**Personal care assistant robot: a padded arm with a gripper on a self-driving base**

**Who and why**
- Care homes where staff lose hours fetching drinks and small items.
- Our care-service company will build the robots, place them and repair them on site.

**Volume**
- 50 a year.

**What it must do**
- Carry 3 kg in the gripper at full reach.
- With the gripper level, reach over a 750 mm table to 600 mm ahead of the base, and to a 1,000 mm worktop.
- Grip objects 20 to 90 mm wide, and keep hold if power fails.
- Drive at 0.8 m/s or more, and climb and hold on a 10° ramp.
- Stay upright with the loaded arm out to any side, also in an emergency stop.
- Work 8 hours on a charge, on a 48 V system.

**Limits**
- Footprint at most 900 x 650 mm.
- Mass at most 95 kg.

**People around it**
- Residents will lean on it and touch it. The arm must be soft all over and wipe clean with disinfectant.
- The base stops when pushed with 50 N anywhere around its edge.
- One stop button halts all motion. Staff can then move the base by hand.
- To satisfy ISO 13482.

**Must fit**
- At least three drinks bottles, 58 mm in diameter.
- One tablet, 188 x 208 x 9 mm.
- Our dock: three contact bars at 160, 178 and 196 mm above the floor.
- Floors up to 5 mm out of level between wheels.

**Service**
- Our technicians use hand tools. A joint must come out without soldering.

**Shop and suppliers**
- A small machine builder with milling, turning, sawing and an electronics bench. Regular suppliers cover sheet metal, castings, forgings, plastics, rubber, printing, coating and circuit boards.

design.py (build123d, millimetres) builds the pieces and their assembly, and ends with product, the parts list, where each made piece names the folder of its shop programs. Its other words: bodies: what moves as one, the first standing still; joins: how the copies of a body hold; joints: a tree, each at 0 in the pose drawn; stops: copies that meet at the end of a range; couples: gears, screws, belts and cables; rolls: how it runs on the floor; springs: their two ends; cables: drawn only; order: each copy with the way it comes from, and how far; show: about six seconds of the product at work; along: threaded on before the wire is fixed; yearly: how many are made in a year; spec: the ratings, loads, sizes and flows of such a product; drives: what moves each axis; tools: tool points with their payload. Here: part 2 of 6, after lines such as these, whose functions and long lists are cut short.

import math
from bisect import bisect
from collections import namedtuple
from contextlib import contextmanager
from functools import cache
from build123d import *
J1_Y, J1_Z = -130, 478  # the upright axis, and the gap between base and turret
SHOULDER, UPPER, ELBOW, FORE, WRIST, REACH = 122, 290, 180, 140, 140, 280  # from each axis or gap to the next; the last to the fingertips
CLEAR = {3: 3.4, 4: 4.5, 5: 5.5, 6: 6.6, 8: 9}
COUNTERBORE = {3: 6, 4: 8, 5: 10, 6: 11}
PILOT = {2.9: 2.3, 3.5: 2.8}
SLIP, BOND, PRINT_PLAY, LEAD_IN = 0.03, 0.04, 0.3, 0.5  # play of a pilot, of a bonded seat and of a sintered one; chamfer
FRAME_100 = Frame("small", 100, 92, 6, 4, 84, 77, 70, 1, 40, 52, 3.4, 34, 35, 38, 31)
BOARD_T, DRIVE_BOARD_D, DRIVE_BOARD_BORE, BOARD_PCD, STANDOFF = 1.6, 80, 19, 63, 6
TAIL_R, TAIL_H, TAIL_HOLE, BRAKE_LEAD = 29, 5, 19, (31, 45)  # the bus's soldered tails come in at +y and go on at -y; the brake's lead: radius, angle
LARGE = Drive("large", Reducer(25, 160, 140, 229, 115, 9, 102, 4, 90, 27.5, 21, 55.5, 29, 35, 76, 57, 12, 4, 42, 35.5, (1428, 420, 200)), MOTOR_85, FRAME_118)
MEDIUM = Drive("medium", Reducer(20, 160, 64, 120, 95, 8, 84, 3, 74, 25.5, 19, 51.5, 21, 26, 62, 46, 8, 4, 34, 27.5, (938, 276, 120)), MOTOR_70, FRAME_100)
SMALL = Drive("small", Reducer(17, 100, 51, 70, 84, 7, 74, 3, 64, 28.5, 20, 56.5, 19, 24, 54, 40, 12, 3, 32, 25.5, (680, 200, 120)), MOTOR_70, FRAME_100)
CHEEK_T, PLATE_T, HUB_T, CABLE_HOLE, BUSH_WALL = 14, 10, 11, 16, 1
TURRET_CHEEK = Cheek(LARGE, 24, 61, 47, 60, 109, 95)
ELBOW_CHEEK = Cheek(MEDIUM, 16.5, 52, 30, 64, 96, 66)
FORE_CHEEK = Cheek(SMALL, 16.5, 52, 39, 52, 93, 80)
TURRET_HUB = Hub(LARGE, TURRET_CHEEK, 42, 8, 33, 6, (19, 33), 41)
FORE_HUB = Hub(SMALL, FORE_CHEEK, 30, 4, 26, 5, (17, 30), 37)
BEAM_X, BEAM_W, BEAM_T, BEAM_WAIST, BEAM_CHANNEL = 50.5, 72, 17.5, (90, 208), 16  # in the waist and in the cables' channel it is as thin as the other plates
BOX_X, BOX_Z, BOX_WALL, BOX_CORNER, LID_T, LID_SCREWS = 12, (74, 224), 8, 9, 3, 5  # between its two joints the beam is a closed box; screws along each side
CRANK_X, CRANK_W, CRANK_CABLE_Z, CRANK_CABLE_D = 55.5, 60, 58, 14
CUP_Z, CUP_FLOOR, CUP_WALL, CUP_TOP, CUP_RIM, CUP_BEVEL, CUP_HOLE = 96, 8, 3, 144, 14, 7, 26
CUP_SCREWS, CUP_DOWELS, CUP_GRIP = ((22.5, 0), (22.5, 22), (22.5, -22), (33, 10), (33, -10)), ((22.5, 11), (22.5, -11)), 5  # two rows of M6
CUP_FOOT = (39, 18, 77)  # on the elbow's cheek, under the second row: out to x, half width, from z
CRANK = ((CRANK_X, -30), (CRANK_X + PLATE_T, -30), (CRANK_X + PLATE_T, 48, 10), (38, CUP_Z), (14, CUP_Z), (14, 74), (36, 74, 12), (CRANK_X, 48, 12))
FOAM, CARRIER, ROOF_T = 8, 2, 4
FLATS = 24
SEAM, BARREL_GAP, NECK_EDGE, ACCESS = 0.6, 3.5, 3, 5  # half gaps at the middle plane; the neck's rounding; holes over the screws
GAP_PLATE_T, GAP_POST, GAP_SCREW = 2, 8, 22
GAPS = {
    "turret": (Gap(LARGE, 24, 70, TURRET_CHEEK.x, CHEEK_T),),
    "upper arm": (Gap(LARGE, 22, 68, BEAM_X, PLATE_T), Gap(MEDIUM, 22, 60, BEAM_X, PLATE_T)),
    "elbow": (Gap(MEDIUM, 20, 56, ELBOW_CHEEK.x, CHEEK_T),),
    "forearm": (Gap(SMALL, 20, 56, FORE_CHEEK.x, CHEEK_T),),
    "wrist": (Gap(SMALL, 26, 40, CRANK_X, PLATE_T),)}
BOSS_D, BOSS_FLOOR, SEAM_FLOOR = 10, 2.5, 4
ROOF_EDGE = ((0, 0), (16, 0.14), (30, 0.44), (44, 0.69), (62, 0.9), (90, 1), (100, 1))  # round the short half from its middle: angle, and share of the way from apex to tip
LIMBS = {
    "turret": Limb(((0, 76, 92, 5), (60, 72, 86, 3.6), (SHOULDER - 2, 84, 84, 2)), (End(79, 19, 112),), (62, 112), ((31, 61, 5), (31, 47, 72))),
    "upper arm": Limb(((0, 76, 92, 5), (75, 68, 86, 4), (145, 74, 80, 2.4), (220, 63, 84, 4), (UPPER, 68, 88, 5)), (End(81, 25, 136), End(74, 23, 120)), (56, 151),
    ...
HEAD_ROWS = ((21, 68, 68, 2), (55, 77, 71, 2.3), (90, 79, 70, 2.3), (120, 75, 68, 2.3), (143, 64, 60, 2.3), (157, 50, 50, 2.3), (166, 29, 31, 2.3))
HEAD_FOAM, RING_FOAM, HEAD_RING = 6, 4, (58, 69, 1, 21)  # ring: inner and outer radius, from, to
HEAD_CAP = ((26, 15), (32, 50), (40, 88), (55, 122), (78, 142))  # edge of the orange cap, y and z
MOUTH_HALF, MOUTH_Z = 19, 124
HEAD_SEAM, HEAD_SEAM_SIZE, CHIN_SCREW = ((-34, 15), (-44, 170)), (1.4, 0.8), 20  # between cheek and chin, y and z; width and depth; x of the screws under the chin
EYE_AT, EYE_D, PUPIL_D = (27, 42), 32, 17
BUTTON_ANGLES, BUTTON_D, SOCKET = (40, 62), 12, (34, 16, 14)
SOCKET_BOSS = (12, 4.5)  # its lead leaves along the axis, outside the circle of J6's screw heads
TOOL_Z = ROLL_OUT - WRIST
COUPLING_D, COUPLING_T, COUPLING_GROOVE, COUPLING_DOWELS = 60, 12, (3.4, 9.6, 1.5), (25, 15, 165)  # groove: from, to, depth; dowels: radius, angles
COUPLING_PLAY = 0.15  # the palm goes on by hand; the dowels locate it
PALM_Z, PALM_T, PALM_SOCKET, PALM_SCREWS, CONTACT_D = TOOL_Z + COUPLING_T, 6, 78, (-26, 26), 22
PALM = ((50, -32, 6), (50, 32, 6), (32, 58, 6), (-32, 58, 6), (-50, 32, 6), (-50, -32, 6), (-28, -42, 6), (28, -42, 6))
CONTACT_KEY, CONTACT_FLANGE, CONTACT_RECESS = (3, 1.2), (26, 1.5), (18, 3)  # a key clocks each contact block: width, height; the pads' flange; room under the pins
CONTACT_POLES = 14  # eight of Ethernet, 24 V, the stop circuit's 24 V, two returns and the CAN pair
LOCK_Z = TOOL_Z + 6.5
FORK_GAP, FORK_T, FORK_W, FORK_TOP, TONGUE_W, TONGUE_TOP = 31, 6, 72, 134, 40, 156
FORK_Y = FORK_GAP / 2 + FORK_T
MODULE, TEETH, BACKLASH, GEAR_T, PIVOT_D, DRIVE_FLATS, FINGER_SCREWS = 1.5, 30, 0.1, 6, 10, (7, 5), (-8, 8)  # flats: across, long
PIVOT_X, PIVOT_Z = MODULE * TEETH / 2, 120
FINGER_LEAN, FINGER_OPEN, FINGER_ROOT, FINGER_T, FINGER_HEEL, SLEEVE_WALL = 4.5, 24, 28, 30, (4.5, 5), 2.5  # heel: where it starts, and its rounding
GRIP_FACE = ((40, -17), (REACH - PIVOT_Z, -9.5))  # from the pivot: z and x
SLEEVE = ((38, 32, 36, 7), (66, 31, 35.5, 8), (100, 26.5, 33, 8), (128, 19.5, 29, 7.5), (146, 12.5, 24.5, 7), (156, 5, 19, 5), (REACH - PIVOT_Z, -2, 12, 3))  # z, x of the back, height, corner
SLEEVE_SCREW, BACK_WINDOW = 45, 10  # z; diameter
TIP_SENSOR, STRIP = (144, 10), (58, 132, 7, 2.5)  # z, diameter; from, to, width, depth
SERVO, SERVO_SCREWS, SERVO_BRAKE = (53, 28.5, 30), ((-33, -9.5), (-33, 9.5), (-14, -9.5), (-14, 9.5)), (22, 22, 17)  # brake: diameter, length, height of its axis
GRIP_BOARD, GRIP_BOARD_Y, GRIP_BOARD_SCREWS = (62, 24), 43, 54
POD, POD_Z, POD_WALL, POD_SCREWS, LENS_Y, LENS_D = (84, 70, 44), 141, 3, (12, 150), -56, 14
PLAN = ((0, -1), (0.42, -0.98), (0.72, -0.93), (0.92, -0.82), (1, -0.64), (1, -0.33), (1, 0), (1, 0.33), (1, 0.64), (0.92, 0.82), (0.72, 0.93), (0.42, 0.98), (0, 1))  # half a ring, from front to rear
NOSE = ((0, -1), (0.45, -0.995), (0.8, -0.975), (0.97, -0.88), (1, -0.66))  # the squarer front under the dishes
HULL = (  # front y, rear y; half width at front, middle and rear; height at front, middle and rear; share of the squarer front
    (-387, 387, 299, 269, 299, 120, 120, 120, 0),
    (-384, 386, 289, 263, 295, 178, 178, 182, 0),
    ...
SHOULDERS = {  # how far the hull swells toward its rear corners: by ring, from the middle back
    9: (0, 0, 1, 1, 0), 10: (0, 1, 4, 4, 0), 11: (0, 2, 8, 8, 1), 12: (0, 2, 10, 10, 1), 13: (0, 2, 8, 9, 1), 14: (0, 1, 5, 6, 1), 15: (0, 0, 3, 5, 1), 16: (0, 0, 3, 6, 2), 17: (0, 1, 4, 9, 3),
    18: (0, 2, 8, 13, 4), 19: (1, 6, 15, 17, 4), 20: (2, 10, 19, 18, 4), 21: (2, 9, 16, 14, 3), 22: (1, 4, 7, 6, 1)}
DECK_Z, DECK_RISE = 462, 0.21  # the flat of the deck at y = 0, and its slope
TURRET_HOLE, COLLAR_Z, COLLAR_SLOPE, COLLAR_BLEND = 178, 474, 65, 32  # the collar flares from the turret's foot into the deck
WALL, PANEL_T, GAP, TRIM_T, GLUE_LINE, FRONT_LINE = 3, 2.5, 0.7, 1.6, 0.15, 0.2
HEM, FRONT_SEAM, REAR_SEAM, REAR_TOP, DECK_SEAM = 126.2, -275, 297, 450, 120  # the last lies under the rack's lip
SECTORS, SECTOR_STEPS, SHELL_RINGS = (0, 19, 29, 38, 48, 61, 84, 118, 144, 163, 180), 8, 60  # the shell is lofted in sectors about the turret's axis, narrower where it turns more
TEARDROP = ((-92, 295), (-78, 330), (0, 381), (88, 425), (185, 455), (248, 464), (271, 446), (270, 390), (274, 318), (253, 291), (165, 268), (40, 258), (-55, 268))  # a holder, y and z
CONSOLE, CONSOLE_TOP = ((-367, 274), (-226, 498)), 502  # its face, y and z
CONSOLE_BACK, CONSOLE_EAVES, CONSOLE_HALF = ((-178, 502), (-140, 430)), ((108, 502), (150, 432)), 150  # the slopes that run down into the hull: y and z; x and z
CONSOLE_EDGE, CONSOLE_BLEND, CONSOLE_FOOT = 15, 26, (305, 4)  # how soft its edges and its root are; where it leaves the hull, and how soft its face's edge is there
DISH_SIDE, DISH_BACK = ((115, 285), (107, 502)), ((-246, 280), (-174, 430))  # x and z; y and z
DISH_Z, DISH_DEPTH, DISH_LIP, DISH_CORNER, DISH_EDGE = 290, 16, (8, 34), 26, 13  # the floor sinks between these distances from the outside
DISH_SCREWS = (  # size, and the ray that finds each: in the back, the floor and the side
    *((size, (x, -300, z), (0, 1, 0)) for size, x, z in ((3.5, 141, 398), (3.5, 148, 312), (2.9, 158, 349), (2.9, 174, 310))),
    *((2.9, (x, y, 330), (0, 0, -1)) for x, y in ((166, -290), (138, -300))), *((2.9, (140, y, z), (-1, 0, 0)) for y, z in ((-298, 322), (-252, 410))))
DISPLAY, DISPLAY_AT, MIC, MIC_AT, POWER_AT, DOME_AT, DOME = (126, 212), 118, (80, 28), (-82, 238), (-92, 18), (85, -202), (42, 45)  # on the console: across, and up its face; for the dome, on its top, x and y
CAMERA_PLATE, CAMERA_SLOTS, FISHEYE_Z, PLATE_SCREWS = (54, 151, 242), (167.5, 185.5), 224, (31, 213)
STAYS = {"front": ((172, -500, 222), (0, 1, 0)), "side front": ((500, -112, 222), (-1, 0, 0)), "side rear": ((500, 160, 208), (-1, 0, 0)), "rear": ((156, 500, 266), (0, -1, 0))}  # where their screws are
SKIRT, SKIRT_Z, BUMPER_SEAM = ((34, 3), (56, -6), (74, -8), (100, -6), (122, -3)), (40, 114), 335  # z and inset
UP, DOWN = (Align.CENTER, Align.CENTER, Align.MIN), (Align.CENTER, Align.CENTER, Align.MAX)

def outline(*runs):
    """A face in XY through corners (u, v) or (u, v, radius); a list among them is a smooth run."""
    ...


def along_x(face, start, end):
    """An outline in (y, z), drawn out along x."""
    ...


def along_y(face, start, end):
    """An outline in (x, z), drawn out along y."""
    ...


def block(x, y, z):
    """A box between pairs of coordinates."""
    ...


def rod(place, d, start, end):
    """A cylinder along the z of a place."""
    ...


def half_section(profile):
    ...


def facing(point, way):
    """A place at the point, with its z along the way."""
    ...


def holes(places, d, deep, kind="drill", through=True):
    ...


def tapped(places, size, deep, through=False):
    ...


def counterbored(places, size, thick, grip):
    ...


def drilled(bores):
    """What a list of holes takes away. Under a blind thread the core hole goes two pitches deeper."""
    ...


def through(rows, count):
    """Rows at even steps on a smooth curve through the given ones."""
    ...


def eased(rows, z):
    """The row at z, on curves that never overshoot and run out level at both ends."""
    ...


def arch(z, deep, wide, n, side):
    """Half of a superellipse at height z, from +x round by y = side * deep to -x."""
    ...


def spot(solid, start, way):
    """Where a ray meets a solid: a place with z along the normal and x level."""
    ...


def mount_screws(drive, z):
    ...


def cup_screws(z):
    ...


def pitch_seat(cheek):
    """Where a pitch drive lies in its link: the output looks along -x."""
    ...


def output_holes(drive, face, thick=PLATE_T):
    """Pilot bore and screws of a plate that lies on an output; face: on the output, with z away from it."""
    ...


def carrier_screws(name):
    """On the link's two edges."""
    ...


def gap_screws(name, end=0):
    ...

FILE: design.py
def cup_holes_in_link():
    return tapped([Pos(*p, CUP_Z) for p in CUP_SCREWS], 6, 12.5) + holes([Pos(*p, CUP_Z) for p in CUP_DOWELS], 4, 8, "ream", False)


def post_screws(hub):
    """On the posts' outer faces, in the hub's own frame."""
    return [facing((hub.cheek.x, side * (hub.post_y + hub.cheek.foot) / 2, z), (1, 0, 0)) for z in hub.levels for side in (1, -1)]


def hub_in_link(hub):
    return Pos(0, 0, hub.cheek.end + HUB_T) * Rot(180, 0, 0)


def cheek_holes(name):
    cheek, hub = {"turret": (TURRET_CHEEK, TURRET_HUB), "elbow": (ELBOW_CHEEK, None), "forearm": (FORE_CHEEK, FORE_HUB)}[name]
    outer, frame = cheek.x + CHEEK_T, cheek.drive.frame
    bores = holes([facing((outer, 0, 0), (1, 0, 0))], frame.spigot, CHEEK_T, "bore") + holes([facing((outer, 0, cheek.cable_z), (1, 0, 0))], CABLE_HOLE, CHEEK_T)
    bores += holes([pitch_seat(cheek) * p for p in mount_screws(cheek.drive, cheek.drive.mount - CHEEK_T)], CLEAR[frame.screw], CHEEK_T) + tapped(carrier_screws(name), 3, 6.5)
    bores += holes(gap_screws(name), CLEAR[3], CHEEK_T)
    return bores + (holes([hub_in_link(hub) * p * Pos(0, 0, CHEEK_T) for p in post_screws(hub)], CLEAR[hub.screw], CHEEK_T) if hub else cup_holes_in_link())


def make_cheek(name):
    cheek = {"turret": TURRET_CHEEK, "elbow": ELBOW_CHEEK, "forearm": FORE_CHEEK}[name]
    edge = [(cheek.radius, 0), (cheek.radius, 18, 12), (cheek.foot, cheek.flat, 12), (cheek.foot, cheek.end)]
    with BuildPart() as plate:
        with BuildSketch(Plane.YZ.offset(cheek.x)):
            Circle(cheek.radius)
            add(outline(*edge, *((-p[0], *p[1:]) for p in edge[::-1])))
        extrude(amount=CHEEK_T)
        if cheek is ELBOW_CHEEK:
            add(block((cheek.x, CUP_FOOT[0]), (-CUP_FOOT[1], CUP_FOOT[1]), (CUP_FOOT[2], CUP_Z)))
        add(drilled(cheek_holes(name)), mode=Mode.SUBTRACT)
        chamfer([e for e in plate.faces().sort_by(Axis.X)[0].edges().filter_by(GeomType.CIRCLE) if abs(e.radius - cheek.drive.frame.spigot / 2) < 0.1], LEAD_IN)
    return plate.part


def hub_holes(hub):
    return output_holes(hub.drive, Pos(), HUB_T) + tapped(post_screws(hub), hub.screw, hub.cheek.x - hub.post_x, True)


def make_hub(hub):
    cheek = hub.cheek
    edge = [(cheek.x + CHEEK_T, cheek.foot, 6), (hub.post_x, cheek.foot), (-hub.back, 0.6 * hub.back, 12)]
    with BuildPart() as part:
        extrude(outline(*edge, *((p[0], -p[1], *p[2:]) for p in edge[::-1])), HUB_T)
        add([block((hub.post_x, cheek.x), (side * hub.post_y, side * cheek.foot), (HUB_T, hub.high)) for side in (1, -1)])
        add(drilled(hub_holes(hub)), mode=Mode.SUBTRACT)
    return part.part


def output_face(x, z=0):
    return Pos(x, 0, z) * Rot(0, 90, 0)


def lid_screws(x):
    first, last = BOX_Z[0] + BOX_WALL / 2, BOX_Z[1] - BOX_WALL / 2
    sides = [(side * (BEAM_W - BOX_WALL) / 2, first + (last - first) * k / (LID_SCREWS - 1)) for k in range(LID_SCREWS) for side in (1, -1)]
    return [facing((x, y, z), (-1, 0, 0)) for y, z in sides + [(0, first), (0, last)]]


def beam_holes():
    screws, gaps = carrier_screws("upper arm"), [p * Pos(0, 0, BEAM_T - PLATE_T) for end in (0, 1) for p in gap_screws("upper arm", end)]
    return (output_holes(LARGE, output_face(BEAM_X), BEAM_T) + output_holes(MEDIUM, output_face(BEAM_X, UPPER), BEAM_T) + counterbored(gaps, 3, BEAM_T, PLATE_T)
            + tapped(screws[:2] + screws[6:], 3, 6.5) + tapped(screws[2:6], 3, BOX_WALL, True) + tapped(lid_screws(BOX_X), 4, 10.5))


def box_outline(inset=0, *radius):
    return window(inset - BEAM_W / 2, BEAM_W / 2 - inset, BOX_Z[0] + inset, BOX_Z[1] - inset, *radius)


def make_beam():
    thin = (BEAM_X + PLATE_T, BEAM_X + BEAM_T)
    with BuildPart() as beam:
        with BuildSketch(Plane.YZ.offset(BEAM_X)):
            with Locations((0, UPPER / 2)):
                SlotCenterToCenter(UPPER, BEAM_W, rotation=90)
        extrude(amount=BEAM_T)
        add(block(thin, (-BEAM_W, BEAM_W), BEAM_WAIST), mode=Mode.SUBTRACT)
        add(block(thin, (-BEAM_CHANNEL / 2, BEAM_CHANNEL / 2), (0, UPPER)), mode=Mode.SUBTRACT)
        add(along_x(box_outline(), BOX_X, BEAM_X))
        add(along_x(box_outline(BOX_WALL, BOX_CORNER), BOX_X, BEAM_X), mode=Mode.SUBTRACT)
        add(drilled(beam_holes()), mode=Mode.SUBTRACT)
    return beam.part


def lid_outline():
    return box_outline(-1, 3)


def lid_holes():
    return holes([Pos(p.position.Y, p.position.Z, LID_T) for p in lid_screws(0)], CLEAR[4], LID_T)


def make_beam_lid():
    """Bonded as well as screwed, so that the box doesn't slip in torsion."""
    with BuildPart() as lid:
        extrude(lid_outline(), LID_T, dir=(0, 0, 1))
        add(drilled(lid_holes()), mode=Mode.SUBTRACT)
    return lid.part


def crank_holes():
    cable = holes([facing((CRANK_X + PLATE_T, 0, CRANK_CABLE_Z), (1, 0, 0))], CRANK_CABLE_D, 30, "flat")
    return output_holes(SMALL, output_face(CRANK_X)) + cable + cup_holes_in_link() + tapped(carrier_screws("wrist"), 3, 6.5) + holes(gap_screws("wrist"), CLEAR[3], PLATE_T)


def make_crank():
    with BuildPart() as crank:
        extrude(Plane.XZ * outline(*CRANK), CRANK_W / 2, both=True)
        add(drilled(crank_holes()), mode=Mode.SUBTRACT)
    return crank.part


def cup_profile():
    bore, rim = FRAME_100.spigot / 2, FRAME_100.flange / 2
    return [(rim, CUP_TOP, LEAD_IN), (rim, CUP_TOP - CUP_RIM), (bore + CUP_WALL, CUP_TOP - CUP_RIM), (bore + CUP_WALL, CUP_Z, CUP_BEVEL), (CUP_HOLE / 2, CUP_Z, 1),
            (CUP_HOLE / 2, CUP_Z + CUP_FLOOR, 1), (bore, CUP_Z + CUP_FLOOR), (bore, CUP_TOP, LEAD_IN)]


def cup_holes():
    floor = CUP_Z + CUP_FLOOR
    return (tapped(cup_screws(CUP_TOP), FRAME_100.screw, 9.5) + counterbored([Pos(*p, floor) for p in CUP_SCREWS], 6, CUP_FLOOR, CUP_GRIP)
            + holes([facing((*p, CUP_Z), (0, 0, -1)) for p in CUP_DOWELS], 4.03, CUP_FLOOR, "ream") + holes([Pos(0, side * TAIL_R, floor) for side in (1, -1)], TAIL_HOLE, CUP_FLOOR))


def make_cup():
    with BuildPart() as cup:
        revolve(half_section(cup_profile()), Axis.Z)
        add(drilled(cup_holes()), mode=Mode.SUBTRACT)
    return cup.part


# ================================================================ soft skin
# Each link wears two half shells: the long one on +x takes the barrel, the short one ends in a roof that lets the neighbour swing by.
FAR = 130  # beyond every limb's side
Cushion = namedtuple("Cushion", "skin shape keep room pins")  # the piece is skin within shape and keep, less room and the pins' holes


def limb_sizes(rows, sink, step):
    length = rows[-1][0] + (0 if rows[-1][3] > 2 else 6 + sink / 2)
    count = round(length / step)
    return [(z, deep - sink, wide - sink, n) for z in (length * k / count for k in range(count + 1)) for deep, wide, n in [eased(rows, z)]]


@cache
def limb_skin(rows):
    sizes = limb_sizes(rows, 0, 18)
    rims = [[arch(*size, side) for side in (1, -1)] for size in sizes]
    faces = [f for f in Solid.make_loft([Wire(pair) for pair in rims]).faces() if f.geom_type != GeomType.PLANE]
    faces.append(Face.revolve(rims[0][1], 180, Axis.X))
    faces.append(Face.revolve(rims[-1][0], 180, Axis((0, 0, sizes[-1][0]), (1, 0, 0))) if rows[-1][3] > 2 else Face(Wire(rims[-1])))
    return Solid(Shell(faces)).fix()


def polygon_round(z, deep, wide, n):
    """The corners of flats that touch a superellipse at even angles, from +x by +y."""
    half, power = math.pi / FLATS, n / (n - 1)
    reach = lambda turn: (abs(wide * math.cos(turn)) ** power + abs(deep * math.sin(turn)) ** power) ** (1 / power)
    corner = lambda before, after: Vector((before + after) / 2 / math.cos(half), (after - before) / 2 / math.sin(half), z)
    return [corner(reach(2 * k * half), reach((2 * k + 2) * half)).rotate(Axis.Z, 360 * (k + 0.5) / FLATS) for k in range(FLATS)]


def flats_between(rows):
    """A flat face between each two neighbours in two rows of corners."""
    return [flat((a[k], a[k + 1], b[k + 1], b[k])) for a, b in zip(rows, rows[1:]) for k in range(len(a) - 1)]


def flat(corners):
    return Face(Wire.make_polygon(corners))


@cache
def limb_core(rows, sink):
    """What lies so deep under a limb's skin."""
    def barrel(rim):
        arcs = [[Vector(p.X, p.Y * math.cos(turn), p.Z + p.Y * math.sin(turn)) for p in rim] for turn in (2 * math.pi * k / FLATS for k in range(FLATS // 2 + 1))]
        return flats_between(arcs) + [flat([arc[end] for arc in arcs]) for end in (0, -1)]

    rings = [polygon_round(*size) for size in limb_sizes(rows, sink, 24)]
    far = barrel(rings[-1][:FLATS // 2]) if rows[-1][3] > 2 else [flat(rings[-1])]
    return Solid(Shell(flats_between([ring + ring[:1] for ring in rings]) + barrel(rings[0][FLATS // 2:]) + far)).fix()


def at_end(limb, end, solid):
    """What is drawn for the barrel at z = 0, turned to the limb's first or second barrel."""
    return solid.moved(Pos(0, 0, limb.rows[-1][0]) * Rot(180, 0, 0)) if end else solid


def limb_bounds(limb, edge=NECK_EDGE):
    """All round the limb, and up to its neck's end, whose edge is rounded off."""
    z, radius = limb.rows[-1][:2]
    if len(limb.ends) == 2 or not edge:
        return block((-FAR, FAR), (-FAR, FAR), (-FAR, z + FAR * (len(limb.ends) - 1)))
    profile = outline((0, -FAR), (FAR, -FAR), (FAR, z - 3 * edge), [(radius + 3, z - 3 * edge), (radius - 0.2 * edge, z - 0.7 * edge), (radius - 1.2 * edge, z)], (0, z))
    return Solid.revolve(Plane.XZ * profile, 360, Axis.Z).rotate(Axis.Z, 90)


def eaves(limb, end):
    """How far from the barrel's axis the roof comes near the limb's edge."""
    apex, slope, _ = limb.ends[end]
    return apex + round(0.82 * limb.rows[-end][1] * math.tan(math.radians(slope)))


def past_seam(limb):
    """The long half's side of the middle plane; the gap is wider beside a barrel."""
    length, first, last = limb.rows[-1][0], eaves(limb, 0), eaves(limb, len(limb.ends) - 1)
    far = [(SEAM, length - last - 5), (BARREL_GAP, length - last), (BARREL_GAP, length + FAR)] if len(limb.ends) == 2 else [(SEAM, length + FAR)]
    return along_y(outline((BARREL_GAP, -FAR), (BARREL_GAP, first), (SEAM, first + 5), *far, (FAR, length + FAR), (FAR, -FAR)), -FAR, FAR)


def barrel_zone(limb, end):
    """What the orange cushion takes of the long half."""
    wide, tip = 0.87 * limb.rows[-end][2], limb.ends[end].tip
    edge = [(wide, 0), (wide - 2, 0.25 * tip), (0.88 * wide, 0.55 * tip), (0.68 * wide, 0.8 * tip), (0.36 * wide, 0.95 * tip), (-4, tip)]
    return at_end(limb, end, along_y(outline((-4, -FAR - 5), (wide, -FAR - 5), edge), -FAR - 5, FAR + 5))


def over_roof(limb, end, lift=0):
    """What lies beyond the short half's roof."""
    apex, slope, _ = limb.ends[end]
    low, rise = apex + lift / math.cos(math.radians(slope)), FAR * math.tan(math.radians(slope))
    return at_end(limb, end, along_x(outline((-FAR, low + rise), (0, low), (FAR, low + rise), (FAR, 3 * FAR), (-FAR, 3 * FAR)), -FAR - 5, FAR))


def shell_between(rings):
    """The solid between two rings of four edges: lower curve, upright, upper curve, upright."""
    sides = [Face.make_surface_from_curves(a, b) for a, b in zip(rings[0].edges(), rings[1].edges())]
    walls = [Face.make_surface_from_curves(ring.edges()[0], ring.edges()[2].reversed()) for ring in rings]
    return Solid(Shell(sides + walls)).fix()


def past_roof_cushion(limb, end):
    """What the orange roof cushion leaves of the short half."""
    apex, _, tip = limb.ends[end]
    edge = [(math.radians(angle), apex + share * (tip - apex)) for angle, share in both_ways(ROOF_EDGE)]
    rings = []
    for radius in (35, FAR - 10):  # the seam stands square to the skin
        low = [(-radius * math.cos(a), radius * math.sin(a), z) for a, z in edge]
        high = [(x, y, 3 * FAR + 5) for x, y, _ in low]
        rings.append(Wire([Edge.make_spline(low), Edge.make_line(low[-1], high[-1]), Edge.make_spline(high[::-1]), Edge.make_line(high[0], low[0])]))
    return at_end(limb, end, shell_between(rings)) & over_roof(limb, end, ROOF_T)


def seam_screws(name, x):
    y, z = LIMBS[name].seam_screw
    return [facing((x, side * y, z), (-1, 0, 0)) for side in (1, -1)]


def limb_cushion(name, kind, end=0):
    limb = LIMBS[name]
    skin, room, bounds, ends = limb_skin(limb.rows), limb_core(limb.rows, FOAM), limb_bounds(limb), range(len(limb.ends))
    short = block((-FAR, -SEAM), (-FAR, FAR), (-FAR, 3 * FAR))
    if kind == "side":
        return Cushion(skin, [bounds], past_seam(limb).cut(*(barrel_zone(limb, k) for k in ends)), room, [])
    if kind == "barrel":
        pins = [p for p in carrier_screws(name) if len(ends) == 1 or (p.position.Z > UPPER / 2) == bool(end)]
        _, deep, wide, _ = limb.rows[-end]
        blunt = at_end(limb, end, along_x(window(-0.72 * deep, 0.72 * deep, -0.72 * deep, FAR, 0.72 * deep - 0.5), 0.87 * wide - 6.5, FAR + 9))  # no feather edge under the seam
        return Cushion(skin, [barrel_zone(limb, end)], past_seam(limb), room + blunt, pins)
    if kind == "collar":
        for k in ends:
            short &= past_roof_cushion(limb, k)
        return Cushion(skin, [bounds], short, room, seam_screws(name, 0))
    near = over_roof(limb, end) & at_end(limb, end, block((-2 * FAR, FAR), (-2 * FAR, 2 * FAR), (0, limb.ends[end].tip + 20)))
    return Cushion(skin, [near - past_roof_cushion(limb, end)], short, room & over_roof(limb, end, ROOF_T), [])


def cushion_of(cushion):
    with BuildPart() as pad:
        add(cushion.skin)
        for zone in (*cushion.shape, cushion.keep):
            add(zone, mode=Mode.INTERSECT)
        add(cushion.room, mode=Mode.SUBTRACT)
        for pin in cushion.pins:
            add(rod(pin, ACCESS, 0, FAR), mode=Mode.SUBTRACT)
    return pad.part


def make_side_cushion(name):
    return cushion_of(limb_cushion(name, "side"))


def make_barrel_cushion(name, end=0):
    return cushion_of(limb_cushion(name, "barrel", end))


def make_collar_cushion(name):
    return cushion_of(limb_cushion(name, "collar"))


def make_roof_cushion(name, end=0):
    return cushion_of(limb_cushion(name, "roof", end))


def gap_plate_outline(name, end=0):
    """It closes the long half beside the barrel, up to the roof, and goes on round the reducer."""
    limb = LIMBS[name]
    top, rim = eaves(limb, end) - 0.3, limb.rows[-end][1] - 2
    edge = [(eased(limb.rows, abs(end * limb.rows[-1][0] - z))[0] - 2 - 2.5 * z / top, z) for z in (top * k / 4 for k in range(5))]
    upper = outline(edge, (edge[-1][0] - 12, top), (0, limb.ends[end].apex + 1, 8), (12 - edge[-1][0], top), [(-y, z) for y, z in edge[::-1]])
    return (upper + (disc(0, 0, 2 * rim) & window(-FAR, FAR, -FAR, 0))).face() - disc(0, 0, GAPS[name][end].drive.gear.od + 2)


def make_gap_plate(name, end=0):
    """It is screwed to the link, so that the shells come off alone."""
    gap = GAPS[name][end]
    with BuildPart() as plate:
        extrude(gap_plate_outline(name, end), GAP_PLATE_T, dir=(0, 0, 1))
        with Locations((0, gap.z, gap.seat - BARREL_GAP + GAP_PLATE_T)), GridLocations(2 * gap.y, 0, 2, 1):
            Cylinder(GAP_POST / 2, gap.seat - BARREL_GAP, align=DOWN)
            Hole(PILOT[2.9] / 2, GAP_SCREW - gap.thick + 2)
    return plate.part


def make_long_carrier(name, end=0):  # the upper arm's comes in two lengths
    limb, screws, seam = LIMBS[name], carrier_screws(name), seam_screws(name, 0)
    length = (UPPER / 2 + 0.2, 3 * FAR) if end else (-FAR, UPPER / 2 - 0.2 if len(limb.ends) == 2 else 3 * FAR)
    bosses = [rod(p, BOSS_D, 0, FAR) for p in screws] + [rod(p, BOSS_D - 1, -FAR, 0) for p in seam]
    with BuildPart() as shell:
        add(limb_core(limb.rows, FOAM))
        add(past_seam(limb).fuse(*(rod(p, BOSS_D - 2, -1, 0) for p in seam)), mode=Mode.INTERSECT)
        add(limb_bounds(limb, 0) & block((-FAR, FAR), (-FAR, FAR), length), mode=Mode.INTERSECT)
        add(limb_core(limb.rows, FOAM + CARRIER).cut(*bosses), mode=Mode.SUBTRACT)
        add([rod(p, CLEAR[3], -1, 5) for p in screws] + [rod(p, PILOT[2.9], -11, 1) for p in seam], mode=Mode.SUBTRACT)
        add([rod(p, COUNTERBORE[3] + 0.4, BOSS_FLOOR, FAR) for p in screws], mode=Mode.SUBTRACT)
    return shell.part


def make_short_carrier(name):
    limb, seam = LIMBS[name], seam_screws(name, 0)
    with BuildPart() as shell:
        add(limb_core(limb.rows, FOAM))
        add(block((-FAR, -0.5), (-FAR, FAR), (-FAR, 3 * FAR)).fuse(*(rod(p, BOSS_D - 2, 0, 1) for p in seam)), mode=Mode.INTERSECT)
        add(limb_bounds(limb, 0), mode=Mode.INTERSECT)
        for end in range(len(limb.ends)):
            add(over_roof(limb, end, ROOF_T), mode=Mode.INTERSECT)
        add(limb_core(limb.rows, FOAM + CARRIER).cut(*(rod(p, BOSS_D - 1, 0, FAR) for p in seam)), mode=Mode.SUBTRACT)
        add([rod(p, CLEAR[3], -1, 5) for p in seam], mode=Mode.SUBTRACT)
        add([rod(p, COUNTERBORE[3] + 0.2, SEAM_FLOOR, FAR) for p in seam], mode=Mode.SUBTRACT)
    return shell.part


# ================================================================ gripper
def head_sizes(sink, count):
    rows = through(((HEAD_ROWS[0][0] - 4 - sink / 4, 66, 66, 2), *HEAD_ROWS[1:]), count)
    lower = lambda z: z - sink * max(0, (z - PIVOT_Z) / (HEAD_ROWS[-1][0] - PIVOT_Z)) ** 1.5
    narrow = lambda z: sink * (1 - 0.6 * max(0, (z - PIVOT_Z) / (HEAD_ROWS[-1][0] - PIVOT_Z)) ** 2)
    return [(lower(z), deep - narrow(z), wide - narrow(z), n) for z, deep, wide, n in rows]


@cache
def head_skin(sink):
    return Solid.make_loft([Wire([arch(*size, side) for side in (1, -1)]) for size in head_sizes(sink, 3 * len(HEAD_ROWS) - 2)])


@cache
def head_core(sink):
    rings = [polygon_round(*size) for size in head_sizes(sink, 2 * len(HEAD_ROWS) - 1)]
    return Solid(Shell(flats_between([ring + ring[:1] for ring in rings]) + [flat(rings[end]) for end in (0, -1)])).fix()


def cap_zone():
    return along_x(outline(list(HEAD_CAP), (FAR, HEAD_CAP[-1][1]), (FAR, HEAD_CAP[0][1])), -FAR, FAR)


def head_openings():
    """The mouth, and the room of the camera pod."""
    mouth = along_x(outline((-MOUTH_HALF, MOUTH_Z, 8), (MOUTH_HALF, MOUTH_Z, 14), (MOUTH_HALF, 2 * FAR), (-MOUTH_HALF, 2 * FAR)), -FAR, FAR)
    return mouth + block((-POD[0] / 2 - 0.6, POD[0] / 2 + 0.6), (-FAR, 0), (POD_Z - 0.6, 2 * FAR))


def palm_screws(side):
    z = PALM_Z + PALM_T / 2
    return [facing((side * PALM[0][0], y, z), (side, 0, 0)) for y in PALM_SCREWS] + [facing((side * CHIN_SCREW, PALM[-1][1], z), (0, -1, 0))]


def lock_screw(radius):
    return facing((radius, 0, LOCK_Z), (1, 0, 0))


@cache
def eye_place(side):
    return spot(head_skin(0), (side * EYE_AT[0], EYE_AT[1], 2 * FAR), (0, 0, -1))


def ring_place(angle):
    return Rot(0, 0, angle) * Pos(HEAD_RING[1], 0, sum(HEAD_RING[2:]) / 2) * Rot(0, 90, 0)


def head_cushion(side):
    """side 0 is the cap."""
    past_ring = block((-FAR, FAR), (-FAR, FAR), (HEAD_RING[3] + 0.5, 2 * FAR))
    if not side:
        return Cushion(head_skin(0), [past_ring], cap_zone(), head_core(HEAD_FOAM), [])
    keep = block((side * 0.2, side * FAR), (-FAR, FAR), (0, 2 * FAR)) - cap_zone() - head_openings()
    wide, deep = HEAD_SEAM_SIZE
    seam = along_x(outline(*HEAD_SEAM, *((y - wide, z) for y, z in HEAD_SEAM[::-1])), side * 5, side * FAR) - head_skin(deep)
    return Cushion(head_skin(0) - seam, [past_ring], keep, head_core(HEAD_FOAM), palm_screws(side) + [lock_screw(PALM_SOCKET / 2)] * (side > 0))


def make_head_cushion(side):
    return cushion_of(head_cushion(side))


def make_head_carrier(side):
    inner, outer, start, end = HEAD_RING
    screws = palm_screws(side)
    with BuildPart() as shell:
        add(head_core(HEAD_FOAM))
        add(head_core(HEAD_FOAM + CARRIER).cut(*(rod(p, BOSS_D, 0, FAR) for p in screws)), mode=Mode.SUBTRACT)
        add(block((-FAR, FAR), (-FAR, FAR), (0, end - 1)), mode=Mode.SUBTRACT)
        revolve(half_section([(inner - 1, start), (outer - RING_FOAM, start), (outer - RING_FOAM, end), (inner - 1, end)]), Axis.Z)
        add(block((side * 0.2, side * FAR), (-FAR, FAR), (0, 2 * FAR)) - head_openings(), mode=Mode.INTERSECT)
        add([rod(p, CLEAR[3], -1, 5) for p in screws], mode=Mode.SUBTRACT)
        add([rod(p, COUNTERBORE[3] + 0.4, BOSS_FLOOR, FAR) for p in screws], mode=Mode.SUBTRACT)
        if side > 0:
            add([rod(lock_screw(PALM_SOCKET / 2), 7, 0, FAR)] + [rod(ring_place(a), BUTTON_D + PRINT_PLAY, -15, 1) for a in BUTTON_ANGLES], mode=Mode.SUBTRACT)
            with Locations(ring_place(0)):
                Box(SOCKET[1] + PRINT_PLAY, SOCKET[0] + PRINT_PLAY, 40, mode=Mode.SUBTRACT)
    return shell.part


def make_ring_cushion(side):
    _, outer, start, end = HEAD_RING
    with BuildPart() as pad:
        revolve(half_section([(outer - RING_FOAM, start), (outer, start, 2), (outer, end, 1.5), (outer - RING_FOAM, end)]), Axis.Z)
        add(block((side * 0.2, side * FAR), (-FAR, FAR), (0, 2 * FAR)), mode=Mode.INTERSECT)
        if side > 0:
            add([rod(ring_place(a), BUTTON_D + PRINT_PLAY, -15, 1) for a in BUTTON_ANGLES], mode=Mode.SUBTRACT)
            with Locations(ring_place(0)):
                Box(SOCKET[1] + PRINT_PLAY, SOCKET[0] + PRINT_PLAY, 40, mode=Mode.SUBTRACT)
    return pad.part


def make_eye():
    rim, pocket = EYE_D / 2, (6 + PRINT_PLAY) / 2
    with BuildPart() as eye:
        revolve(half_section([(pocket, 0), (rim, 0), (rim, 3.5, 0.6), (rim - 2, 3.5), (rim - 2, 1.5), (PUPIL_D / 2, 1.5), (PUPIL_D / 2, 3.8), (PUPIL_D / 3, 5), (0, 5.4), (0, 3), (pocket, 3)]), Axis.Z)
    return eye.part


def make_eye_ring():
    with BuildPart() as ring:
        revolve(half_section([(PUPIL_D / 2 + 0.15, 1.5), (EYE_D / 2 - 2.15, 1.5), (EYE_D / 2 - 2.15, 3.3), (PUPIL_D / 2 + 0.15, 3.8)]), Axis.Z)
    return ring.part


def make_ring_button():
    with BuildPart() as button:
        Cylinder(BUTTON_D / 2, 12, align=DOWN)
        Cylinder(BUTTON_D / 2 - 1.2, 0.6, align=UP)
    return button.part


def make_ring_socket():
    with BuildPart() as socket:
        with Locations((0, 0, 2)):
            Box(SOCKET[1], SOCKET[0], SOCKET[2], align=DOWN)
            Box(SOCKET[1] - 5, 14, 9, align=DOWN, mode=Mode.SUBTRACT)
            with Locations((0, 0, -SOCKET[2])):
                Box(SOCKET_BOSS[0], *SOCKET_BOSS, align=DOWN)
    return socket.part


def coupling_dowels(z):
    return [Rot(0, 0, angle) * Pos(COUPLING_DOWELS[0], 0, z) for angle in COUPLING_DOWELS[1:]]


def coupling_profile():
    rim, (start, end, deep) = (COUPLING_D - COUPLING_PLAY) / 2, COUPLING_GROOVE
    return [(rim, COUPLING_T, LEAD_IN), (rim, end), (rim - deep, end), (rim - deep, start), (rim, start), (rim, 0, LEAD_IN), (SMALL.pilot / 2, 0, 0.3), (SMALL.pilot / 2, COUPLING_T, 0.3)]


def coupling_holes():
    return output_holes(SMALL, Pos(), COUPLING_T)[1:] + holes(coupling_dowels(COUPLING_T), 4, 7, "ream", False)


def contact_key(d, start, end, play=0):
    """On +x of a bore."""
    wide, high = CONTACT_KEY
    return block((0, d / 2 + high - play), (play - wide / 2, wide / 2 - play), (start, end))


def make_coupling():
    with BuildPart() as plate:
        revolve(half_section(coupling_profile()), Axis.Z)
        add(drilled(coupling_holes()), mode=Mode.SUBTRACT)
        add(contact_key(SMALL.pilot, 0, COUPLING_T), mode=Mode.SUBTRACT)
    return plate.part


def make_contact_block(d, high, pads):
    """The pins stand on the pilot ring; the pads lie with their flange in the palm."""
    with BuildPart() as contacts:
        Cylinder((d - BOND) / 2, high, align=UP)
        add(contact_key(d, 0, high, 0.05))
        if pads:
            Cylinder((CONTACT_FLANGE[0] - PRINT_PLAY) / 2, CONTACT_FLANGE[1], align=UP)
        else:
            Cylinder(CONTACT_RECESS[0] / 2, CONTACT_RECESS[1], align=UP, mode=Mode.SUBTRACT)
        with PolarLocations(7, CONTACT_POLES):
            Hole(1)
    return contacts.part


def pivot(side):
    return Pos(side * PIVOT_X, 0, PIVOT_Z)


SERVO_PLACE = pivot(1) * Pos(0, -FORK_Y, 0) * Rot(90, 0, 0)  # z points away from the fork


def pod_screws(y):
    return [facing((side * POD_SCREWS[0], y, POD_SCREWS[1]), (0, -1, 0)) for side in (1, -1)]


def grip_board_posts(z):
    return [Pos(side * GRIP_BOARD_SCREWS / 2, GRIP_BOARD_Y, z) for side in (1, -1)]


def palm_holes():
    top, under = PALM_Z + PALM_T, Rot(180, 0, 0)
    bores = holes([Pos(0, 0, TOOL_Z + 1) * under], COUPLING_D, COUPLING_T - 1, "bore", False) + holes([Pos(0, 0, PALM_Z) * under], CONTACT_D, PALM_T, "bore")
    bores += holes([Pos(0, 0, PALM_Z) * under], *CONTACT_FLANGE, "bore", False)
    bores += holes([p * under for p in coupling_dowels(PALM_Z)], 4.03, PALM_T, "ream") + tapped(grip_board_posts(top), 3, PALM_T, True) + tapped(palm_screws(1) + palm_screws(-1), 3, 6.5)
    bores += tapped([lock_screw(PALM_SOCKET / 2)], 6, (PALM_SOCKET - COUPLING_D) / 2, True) + tapped([SERVO_PLACE * Pos(*p) for p in SERVO_SCREWS] + pod_screws(-FORK_Y), 3, FORK_T, True)
    return bores + holes([pivot(side) * Pos(0, FORK_Y, 0) * Rot(-90, 0, 0) for side in (1, -1)], PIVOT_D + 2, 2 * FORK_Y, "ream")


def make_palm():
    top = PALM_Z + PALM_T
    with BuildPart() as palm:
        extrude(Plane.XY.offset(PALM_Z) * outline(*PALM), PALM_T)
        with Locations((0, 0, PALM_Z)):
            Cylinder(PALM_SOCKET / 2, COUPLING_T - 1, align=DOWN)
        add([block((-FORK_W / 2, FORK_W / 2), (side * FORK_GAP / 2, side * FORK_Y), (top, FORK_TOP)) for side in (1, -1)])
        add(block((-TONGUE_W / 2, TONGUE_W / 2), (-FORK_Y, -FORK_GAP / 2), (FORK_TOP, TONGUE_TOP)))
        add(drilled(palm_holes()), mode=Mode.SUBTRACT)
        add(contact_key(CONTACT_D, PALM_Z, top), mode=Mode.SUBTRACT)
    return palm.part


GEAR_Z, SHAFT_END = FORK_Y + 0.2, -FORK_Y - DRIVE_FLATS[1]
GEAR_PHASE = 90 / TEETH  # the cross holes lie a quarter of a tooth off, so that two equal gears mesh


def gear_shaft_profile():
    tip = MODULE * (TEETH + 2) / 2
    return [(0, GEAR_Z + GEAR_T), (tip, GEAR_Z + GEAR_T), (tip, GEAR_Z), ((PIVOT_D - 0.04) / 2, GEAR_Z), ((PIVOT_D - 0.04) / 2, SHAFT_END, LEAD_IN), (0, SHAFT_END)]


def gear_shaft_holes():
    return tapped([Rot(0, 0, GEAR_PHASE) * facing((PIVOT_D / 2, 0, z), (1, 0, 0)) for z in FINGER_SCREWS], 4, PIVOT_D, True)


def gear_outline():
    pitch, angle = MODULE * TEETH / 2, math.radians(20)
    base, root, tip = pitch * math.cos(angle), pitch - 1.25 * MODULE, pitch + MODULE
    roll = lambda r: math.tan(a := math.acos(min(base / r, 1))) - a
    half = lambda r: (math.pi * MODULE / 2 - BACKLASH) / (2 * pitch) + roll(pitch) - roll(r)
    radii = [base + (tip - base) * k / 4 for k in range(5)]
    point = lambda r, a: (r * math.cos(a), r * math.sin(a))
    runs = []
    for middle in (2 * math.pi * k / TEETH for k in range(TEETH)):
        runs += [point(root, middle - half(base) - 0.006), [point(r, middle - half(r)) for r in radii], [point(r, middle + half(r)) for r in radii[::-1]], point(root, middle + half(base) + 0.006)]
    return outline(*runs)


def make_gear_shaft():
    with BuildPart() as shaft:
        revolve(half_section(gear_shaft_profile()), Axis.Z)
        add(rod(Pos(), 2 * MODULE * TEETH, GEAR_Z, GEAR_Z + GEAR_T), mode=Mode.SUBTRACT)
        extrude(Plane.XY.offset(GEAR_Z) * gear_outline(), GEAR_T)
        with Locations((0, 0, SHAFT_END)), GridLocations(0, DRIVE_FLATS[0] + 4, 1, 2):
            Box(2 * PIVOT_D, 4, DRIVE_FLATS[1], align=UP, mode=Mode.SUBTRACT)  # flats for the servo's output
        add(drilled(gear_shaft_holes()), mode=Mode.SUBTRACT)
    return shaft.part


def make_servo_case():
    long, wide, deep = SERVO
    with BuildPart() as case:
        with BuildSketch():
            with Locations(((wide - long) / 2, 0)):
                Rectangle(long, wide)
            fillet(vertices().group_by(Axis.X)[-1], wide / 2 - 2)
        extrude(amount=deep)
        add(rod(facing((wide / 2 - long, 0, SERVO_BRAKE[2]), (-1, 0, 0)), SERVO_BRAKE[0], 0, SERVO_BRAKE[1]))
        with Locations(*SERVO_SCREWS):
            Hole(CLEAR[3] / 2)
        Cylinder(8.1, 6.2, align=UP, mode=Mode.SUBTRACT)
    return case.part


def make_servo_output():
    with BuildPart() as output:
        with Locations((0, 0, 0.2)):
            Cylinder(8, 5.9, align=UP)
        with BuildSketch():
            Circle(PIVOT_D / 2)
            Rectangle(2 * PIVOT_D, DRIVE_FLATS[0] + 0.04, mode=Mode.INTERSECT)
        extrude(amount=DRIVE_FLATS[1] + 0.2, mode=Mode.SUBTRACT)
    return output.part


def finger_section(z, back, high, corner, sink=0):
    face = between(GRIP_FACE, z)[0]
    return window(face + sink, back - sink, sink - high / 2, high / 2 - sink, corner - sink).outer_wire().moved(Pos(0, 0, z))

def finger_taper():
    """What lies a wall within the sleeve."""
    *rows, (z, *nose), _ = SLEEVE
    return Solid.make_loft([finger_section(*row, SLEEVE_WALL) for row in (*rows, (z - 1, *nose))], ruled=True)


def strip_place():
    """On the core's inner face, with z out of it and x along the finger."""
    (z0, x0), (z1, x1) = GRIP_FACE
    middle, lean = (STRIP[0] + STRIP[1]) / 2, math.degrees(math.atan((x1 - x0) / (z1 - z0)))
    return Pos(SLEEVE_WALL + between(GRIP_FACE, middle)[0], 0, middle) * Rot(0, lean - 90, 0)


def on_finger_back(z):
    return facing((between(SLEEVE, z)[0], 0, z), (1, 0, 0))


def sleeve_screw():
    """Its head is sunk in the rubber."""
    return on_finger_back(SLEEVE_SCREW) * Pos(0, 0, -1)


TIP_PLACE = Pos(0, 0, TIP_SENSOR[0]) * Rot(90, 0, 0)


def finger_screws():
    return [facing((FINGER_ROOT / 2 - 2.5, y, 0), (1, 0, 0)) for y in FINGER_SCREWS]


def make_finger_core():
    start, end, wide, deep = STRIP
    (neck, back, *_), (heel, rounding) = SLEEVE[0], FINGER_HEEL
    with BuildPart() as core:
        with BuildSketch(Plane.XZ):
            add(outline((-FINGER_ROOT / 2, 0), (0, 0), (0, heel), (back - 0.5, heel), (back - 0.5, neck), (GRIP_FACE[0][1] + 1, neck)))
        extrude(amount=FINGER_T / 2, both=True)
        fillet(core.edges().filter_by(Axis.Z).group_by(Axis.X)[-1], rounding)
        Cylinder(FINGER_ROOT / 2, FINGER_T, rotation=(90, 0, 0))
        add(finger_taper())
        add([rod(Rot(90, 0, 0), PIVOT_D + PRINT_PLAY, -20, 20), rod(TIP_PLACE, TIP_SENSOR[1] + PRINT_PLAY, -20, 20)], mode=Mode.SUBTRACT)
        add([rod(p, 4 + PRINT_PLAY, -FINGER_ROOT, 1) for p in finger_screws()], mode=Mode.SUBTRACT)  # the screws draw it onto the shaft, and bear on both sides
        add([rod(p, COUNTERBORE[4], 0, 20) for p in finger_screws()] + [rod(sleeve_screw(), PILOT[2.9], -11, 0)], mode=Mode.SUBTRACT)
        add(rod(on_finger_back(TIP_SENSOR[0]), BACK_WINDOW - 3, -13, 0), mode=Mode.SUBTRACT)  # the tip's sensor looks outward too
        with Locations(strip_place()):
            Box(end - start + 0.4, wide + 0.4, 2 * deep, mode=Mode.SUBTRACT)
            with Locations((-25, 0, -deep)):
                Box(2 * (end - start), 4, 2 * deep + 1, mode=Mode.SUBTRACT)  # way of the sensors' lead
    return core.part


def sleeve_windows():
    """In the gripping face, in the back, and over and under the tip."""
    with BuildPart() as pins:
        with BuildSketch(Plane(strip_place())):
            SlotOverall(STRIP[1] - STRIP[0] - 4, STRIP[2] - 3)
        extrude(amount=10, both=True)
    back = [rod(sleeve_screw(), CLEAR[3], -5, 0) + rod(sleeve_screw(), COUNTERBORE[3], 0, 30), rod(on_finger_back(TIP_SENSOR[0]), BACK_WINDOW, -7, 50)]
    return [pins.part], back, [rod(TIP_PLACE, TIP_SENSOR[1] + 1, 0, 30), rod(TIP_PLACE, TIP_SENSOR[1] + 1, -30, 0)]


def sleeve_outside():
    return Solid.make_loft([finger_section(*row) for row in through(SLEEVE, 3 * len(SLEEVE) - 2)])


def make_finger_sleeve():
    with BuildPart() as sleeve:
        add(sleeve_outside())
        add(finger_taper(), mode=Mode.SUBTRACT)
        add([pin for pins in sleeve_windows() for pin in pins], mode=Mode.SUBTRACT)
    return sleeve.part


def make_sensor_strip():
    start, end, wide, deep = STRIP
    with BuildPart() as strip:
        with Locations((0, 0, -deep)):
            Box(end - start, wide, 1, align=UP)
            with GridLocations(28, 0, 3, 1):
                Box(5, 3, deep - 0.2, align=UP)
    return strip.part


def make_tip_sensor():
    with BuildPart() as sensor:
        Cylinder(TIP_SENSOR[1] / 2, 18)
        chamfer(sensor.edges().filter_by(GeomType.CIRCLE), 1)
    return sensor.part


def make_palm_sensor():
    with BuildPart() as sensor:
        Box(8, 20, 6, align=UP)
        with Locations((0, -4, 6), (0, 4, 6)):
            Hole(1.5, 1)
    return sensor.part


def make_gripper_board():
    with BuildPart() as board:
        with BuildSketch():
            Rectangle(*GRIP_BOARD)
            with GridLocations(GRIP_BOARD_SCREWS, 0, 2, 1):
                Circle(1.6, mode=Mode.SUBTRACT)
        extrude(amount=BOARD_T)
    return board.part


def pod_body(sink):
    wide, tall, long = POD
    with BuildPart() as body:
        top, foot, half = -FORK_Y - sink, -FORK_Y - tall + sink, wide / 2 - sink
        extrude(Plane.XY.offset(POD_Z + sink) * outline((half, top, 9.5 - sink), (-half, top, 9.5 - sink), (9 - half, foot, 22 - sink), (half - 9, foot, 22 - sink)), long - 2 * sink)
        fillet(body.faces().sort_by(Axis.Z)[-1].edges(), 9 - sink)
    return body.part


def make_camera_pod():
    front = POD_Z + POD[2]
    with BuildPart() as pod:
        add(pod_body(0))
        add(pod_body(POD_WALL), mode=Mode.SUBTRACT)
        with Locations((0, LENS_Y + 3, POD_Z)):
            Box(30, 36, 10, mode=Mode.SUBTRACT)  # the camera goes in here
        add([rod(Pos(0, LENS_Y, front), LENS_D + PRINT_PLAY, -10, 1), rod(facing((POD[0] / 2, -FORK_Y - 13, front - 16), (1, 0, 0)), 6, -10, 1)], mode=Mode.SUBTRACT)
        add([rod(p, CLEAR[3], -1, 6) for p in pod_screws(-FORK_Y)] + [rod(p, COUNTERBORE[3] + 0.4, POD_WALL, FAR) for p in pod_screws(-FORK_Y)], mode=Mode.SUBTRACT)
    return pod.part


def make_camera(lens, board):
    """A board camera; z = 0 is its lens's front."""
    with BuildPart() as camera:
        Cylinder(lens / 2, 14, align=DOWN)
        with Locations((0, 0, -14)):
            Box(board, board, 6, align=DOWN)
        with Locations((0, 0, 0.3 * lens)):
            Sphere(0.45 * lens, mode=Mode.SUBTRACT)
    return camera.part


# ================================================================ hull
WIDE = 450  # beyond the base on every side


@cache
def hull_points():
    """Rings of points on the plain hull, each with its normal."""
    bow = lambda v, b: v[1] + (v[2] - v[0]) * b / 2 + ((v[0] + v[2]) / 2 - v[1]) * b * b
    half = lambda share: [(a + share * (c - a), b + share * (d - b)) for (a, b), (c, d) in zip(PLAN, NOSE + PLAN[len(NOSE):])]
    grid = [[Vector(a * bow(r[2:5], b), (r[0] + r[1] + (r[1] - r[0]) * b) / 2, bow(r[5:8], b)) for a, b in half(max(r[8], 0))] for r in through(HULL, 3 * len(HULL) - 2)]
    grid[-1] = [Vector(p.X, p.Y, DECK_Z + DECK_RISE * p.Y) for p in grid[-1]]
    swell = lambda i: (0,) * 7 + SHOULDERS.get(i, (0,) * 5) + (0,)
    grid = [[p + n * by for (p, n), by in zip(ring, swell(i))] for i, ring in enumerate(with_normals(grid))]
    return with_normals(grid)


def with_normals(grid):
    """Closes half rings by their mirror image, and gives each point its normal."""
    def normal(i, k):
        if i == len(grid) - 1:
            return Vector(0, -DECK_RISE, 1).normalized()
        ring = grid[i]
        along = (ring[(k + 1) % len(ring)] - ring[k]).normalized() + (ring[k] - ring[k - 1]).normalized()
        return along.cross(grid[i + 1][k] - grid[i - 1][k] if i else Vector(0, 0, 1)).normalized()

    grid = [ring + [Vector(-p.X, p.Y, p.Z) for p in ring[-2:0:-1]] for ring in grid]
    return [[(p, normal(i, k)) for k, p in enumerate(ring)] for i, ring in enumerate(grid)]


def loop(points):
    """A closed, symmetric curve that starts and ends at the front's middle."""
    pace = (1.12 * points[1].X, 0, 0)
    return Wire([Edge.make_spline([*points, points[0]], [pace, pace], parameters=list(range(len(points) + 1)), scale=False)])


@cache
def hull(sink):
    return Solid.make_loft([loop([p - n * sink for p, n in ring]) for ring in hull_points()])


# ---- the shell: the plain hull, with console and collar blended on and the dishes blended in. Each is given by a point's height over it.
def rounded_off(first, second, soft):
    """What two bodies share, with the edge between them rounded."""
    return max(first, second) + max(soft - abs(first - second), 0) ** 2 / (4 * soft)


def blended(first, second, soft):
    """Two bodies as one, with a fillet between them."""
    return -rounded_off(-first, -second, soft)


def over(line, u, v):
    """How far a point lies to the left of a line through two points."""
    (u0, v0), (u1, v1) = line
    return ((u1 - u0) * (v - v0) - (v1 - v0) * (u - u0)) / math.hypot(u1 - u0, v1 - v0)


def fade(value, start, end):
    t = min(max((value - start) / (end - start), 0), 1)
    return t * t * (3 - 2 * t)


def in_section(turn, r, z):
    return r * math.sin(turn), J1_Y - r * math.cos(turn), z


@cache
def hull_net():
    """Close half rings on the plain hull: each point's turn about the turret's axis, radius and height."""
    skin = hull(0).faces().sort_by(SortBy.AREA)[-1]
    rings = [[skin.position_at(k / 480, i / 120) for k in range(241)] for i in range(121)]
    return [[(math.atan2(abs(p.X), J1_Y - p.Y), math.hypot(p.X, p.Y - J1_Y), p.Z) for p in ring] for ring in rings]


def between(rows, key):
    """The row whose first number is the key, on straight lines from row to row."""
    k = min(max(bisect(rows, (key,)), 1), len(rows) - 1)
    share = (key - rows[k - 1][0]) / (rows[k][0] - rows[k - 1][0])
    return [a + share * (b - a) for a, b in zip(rows[k - 1][1:], rows[k][1:])]


@cache
def hull_section(turn):
    """The plain hull as seen from the turret's axis at the hem: rise, distance, and how squarely it is met."""
    line = [between(ring, turn) for ring in hull_net()]
    line += [[r, DECK_Z + DECK_RISE * in_section(turn, r, 0)[1]] for r in (line[-1][0] * k / 20 for k in range(19, -1, -1))]
    sight = [(math.atan2(z - HEM, r), math.hypot(r, z - HEM)) for r, z in line]
    return [(*sight[k], abs(over((line[max(k - 1, 0)], line[min(k + 1, len(line) - 1)]), 0, HEM)) / sight[k][1]) for k in range(len(line))]


def over_shell(turn, r, z):
    x, y, _ = in_section(turn, r, z)
    far, square = between(hull_section(turn), math.atan2(z - HEM, r))
    height = (math.hypot(r, z - HEM) - far) * square
    console = rounded_off(z - CONSOLE_TOP, over(CONSOLE_BACK, y, z), CONSOLE_EDGE)
    console = rounded_off(console, rounded_off(over(CONSOLE_EAVES, x, z), x - CONSOLE_HALF, CONSOLE_BLEND), CONSOLE_EDGE)
    console = max(console, CONSOLE_FOOT[0] + over(CONSOLE, y, z) - z)
    slope = math.radians(COLLAR_SLOPE)
    collar = (r - TURRET_HOLE / 2) * math.sin(slope) + (z - COLLAR_Z) * math.cos(slope) + CONSOLE_BLEND * fade(z, COLLAR_Z + 4, CONSOLE_TOP + 10)
    height = blended(height, max(collar, DISH_Z + 60 - z), COLLAR_BLEND)
    height = blended(height, console, CONSOLE_BLEND)
    height = rounded_off(height, over(CONSOLE, y, z), CONSOLE_FOOT[1] + (CONSOLE_EDGE - CONSOLE_FOOT[1]) * fade(z, DISH_Z, DISH_Z + 80))
    dish = rounded_off(over(DISH_SIDE, x, z), -over(DISH_BACK, y, z), DISH_CORNER)
    dish = rounded_off(dish, DISH_Z - DISH_DEPTH * fade(-height, *DISH_LIP) - z, DISH_CORNER)
    height = rounded_off(height, -dish, DISH_EDGE)
    return height + (z - COLLAR_Z - 16 - height) * fade(r, TURRET_HOLE / 2 - 4, TURRET_HOLE / 2 - 45)  # level in the turret's hole


def shell_section(turn, step=2):
    """Radius and height from the hem up to the turret's hole, at even distances."""
    def settled(r, z):
        for _ in range(3):
            height = over_shell(turn, r, z)
            out, up = ((over_shell(turn, *p) - height) / 0.01 for p in ((r + 0.01, z), (r, z + 0.01)))
            r, z = (v - height * rate / (out * out + up * up) for v, rate in ((r, out), (z, up)))
        return r, z, -up / math.hypot(out, up), out / math.hypot(out, up)

    line = [(0, *between(hull_net()[0], turn), 0, 1)]
    while line[-1][1] > TURRET_HOLE / 2 - 50:
        run, r, z, inward, up = line[-1]
        line.append((run + step, *settled(r + step * inward, z + step * up)))
    end = line[-1][0] - (TURRET_HOLE / 2 - 50 - line[-1][1])
    return [line[0][1:3]] + [settled(*between(line, end * k / SHELL_RINGS)[:2])[:2] for k in range(1, SHELL_RINGS + 1)]


@cache
def shell_points():
    turns = [math.radians(angle) for angle, in through([(angle,) for angle in SECTORS], SECTOR_STEPS * (len(SECTORS) - 1) + 1)]
    return with_normals([list(ring) for ring in zip(*([Vector(in_section(turn, *p)) for p in shell_section(turn)] for turn in turns))])


def in_sectors(ring):
    """A closed curve with an edge for each sector; it has a corner only at the tail."""
    count, tail = len(ring), len(ring) // 2
    at = lambda k: ring[k % count]
    pace = lambda k, way: (at(k + way) - at(k)) * way if k == tail else (8 * (at(k + 1) - at(k - 1)) - at(k + 2) + at(k - 2)) / 12
    steps = list(range(SECTOR_STEPS + 1))
    return Wire([Edge.make_spline([at(k + i) for i in steps], [pace(k, 1), pace(k + SECTOR_STEPS, -1)], parameters=steps, scale=False) for k in range(0, count, SECTOR_STEPS)])


@cache
def shell_body(sink):
    return Solid.make_loft([in_sectors([p - n * sink for p, n in ring]) for ring in shell_points()])


@cache
def on_shell(start, way):
    """Where a ray meets the shell: a place with z along the normal."""
    height = lambda p: over_shell(math.atan2(abs(p.X), J1_Y - p.Y), math.hypot(p.X, p.Y - J1_Y), p.Z)
    point = Vector(start)
    while abs(left := height(point)) > 0.001:
        point += Vector(way) * left / 2
    normal = Vector([height(point + step) - height(point - step) for step in (Vector(2, 0, 0), Vector(0, 2, 0), Vector(0, 0, 2))])
    return facing(point, normal)


def plan(inset, z=0):
    """The base's outline at a height."""
    return loop([Vector(p.X, p.Y, z) - n * inset for p, n in hull_points()[0]])


@cache
def skirt(sink):
    return Solid.make_loft([plan(inset + sink, z) for z, inset in SKIRT])


@cache
def on_hull(start, way):
    return spot(hull(0), start, way)


def on_front(x, z):
    return on_hull((x, -500, z), (0, 1, 0))


def on_rear(x, z):
    return on_hull((x, 500, z), (0, -1, 0))


def on_side(side, y, z):
    return on_hull((side * 500, y, z), (-side, 0, 0))


def on_top(x, y):
    return on_hull((x, y, 700), (0, 0, -1))


def on_stay(name, side):
    (x, y, z), (u, v, w) = STAYS[name]
    return on_hull((side * x, y, z), (side * u, v, w))


def level(place, z):
    """Under a place on the hull, upright, with x pointing outward."""
    out = Plane(place).z_dir
    return Pos(place.position.X, place.position.Y, z) * Rot(0, 0, math.degrees(math.atan2(out.Y, out.X)))


def sided(solid, side):
    return solid if side > 0 else solid.mirror(Plane.YZ)


def both_ways(points):
    """Half of an outline, from the middle outward, and its mirror image."""
    return [(-p[0], *p[1:]) for p in points[::-1] if p[0]] + list(points)


def teardrop(grow=0):
    points = [Vector(p) for p in TEARDROP]
    outward = [(b - a).normalized() for a, b in zip(points[-1:] + points, points[1:] + points[:1])]
    return Face(Wire([Edge.make_spline([p + Vector(-t.Y, t.X) * grow for p, t in zip(points, outward)], periodic=True)]))


# ---- formed panels. Each has its outline as seen along its pull, the skin that it is cut from, and its drilled holes.
Panel = namedtuple("Panel", "outside inside face pull start bores")  # start: how far from the middle it begins


def draw_out(face, pull, start):
    return along_x(face, start, WIDE) if pull == "+X" else along_y(face, start, WIDE) if pull == "+Y" else along_y(face, -WIDE, -start)


def panel_of(panel):
    with BuildPart() as part:
        add(panel.outside)
        add(draw_out(panel.face, panel.pull, panel.start), mode=Mode.INTERSECT)
        add(panel.inside, mode=Mode.SUBTRACT)
        if panel.bores:
            add(drilled(panel.bores), mode=Mode.SUBTRACT)
    return part.part


def across(places, d):
    """Holes square to the hull, through panel and trim."""
    return holes([p * Pos(0, 0, 3) for p in places], d, 8)


def window(u0, u1, v0, v1, *radius):
    return outline((u0, v0, *radius), (u1, v0, *radius), (u1, v1, *radius), (u0, v1, *radius))


def disc(u, v, d):
    return Face(Wire.make_circle(d / 2)).moved(Pos(u, v))


def plate_screws():
    return [on_front(side * PLATE_SCREWS[0], PLATE_SCREWS[1]) for side in (1, -1)]


def on_console(x, s):
    """On the console's face, s up from its lower edge."""
    (y0, z0), (y1, z1) = CONSOLE
    return Pos(x, y0, z0) * Rot(math.degrees(math.atan2(z1 - z0, y1 - y0)), 0, 0) * Pos(0, s, 0)


def display_window():
    """As seen from the front."""
    low, high = (on_console(0, DISPLAY_AT + end * (DISPLAY[1] / 2 + 0.5)) * Pos(0, 0, -PANEL_T * (end < 0)) for end in (-1, 1))
    return window(-DISPLAY[0] / 2 - 0.5, DISPLAY[0] / 2 + 0.5, low.position.Z - 1.5, high.position.Z, 4.5)


def dish_screws(side, size=None):
    return [on_shell((side * x, y, z), (side * u, v, w)) for d, (x, y, z), (u, v, w) in DISH_SCREWS if size in (d, None)]


def console_seats():
    """Of the power button and the lamp."""
    button = on_console(*POWER_AT).position
    return [on_shell((button.X, -400, button.Z), (0, 1, 0)), Pos(*DOME_AT, CONSOLE_TOP)]
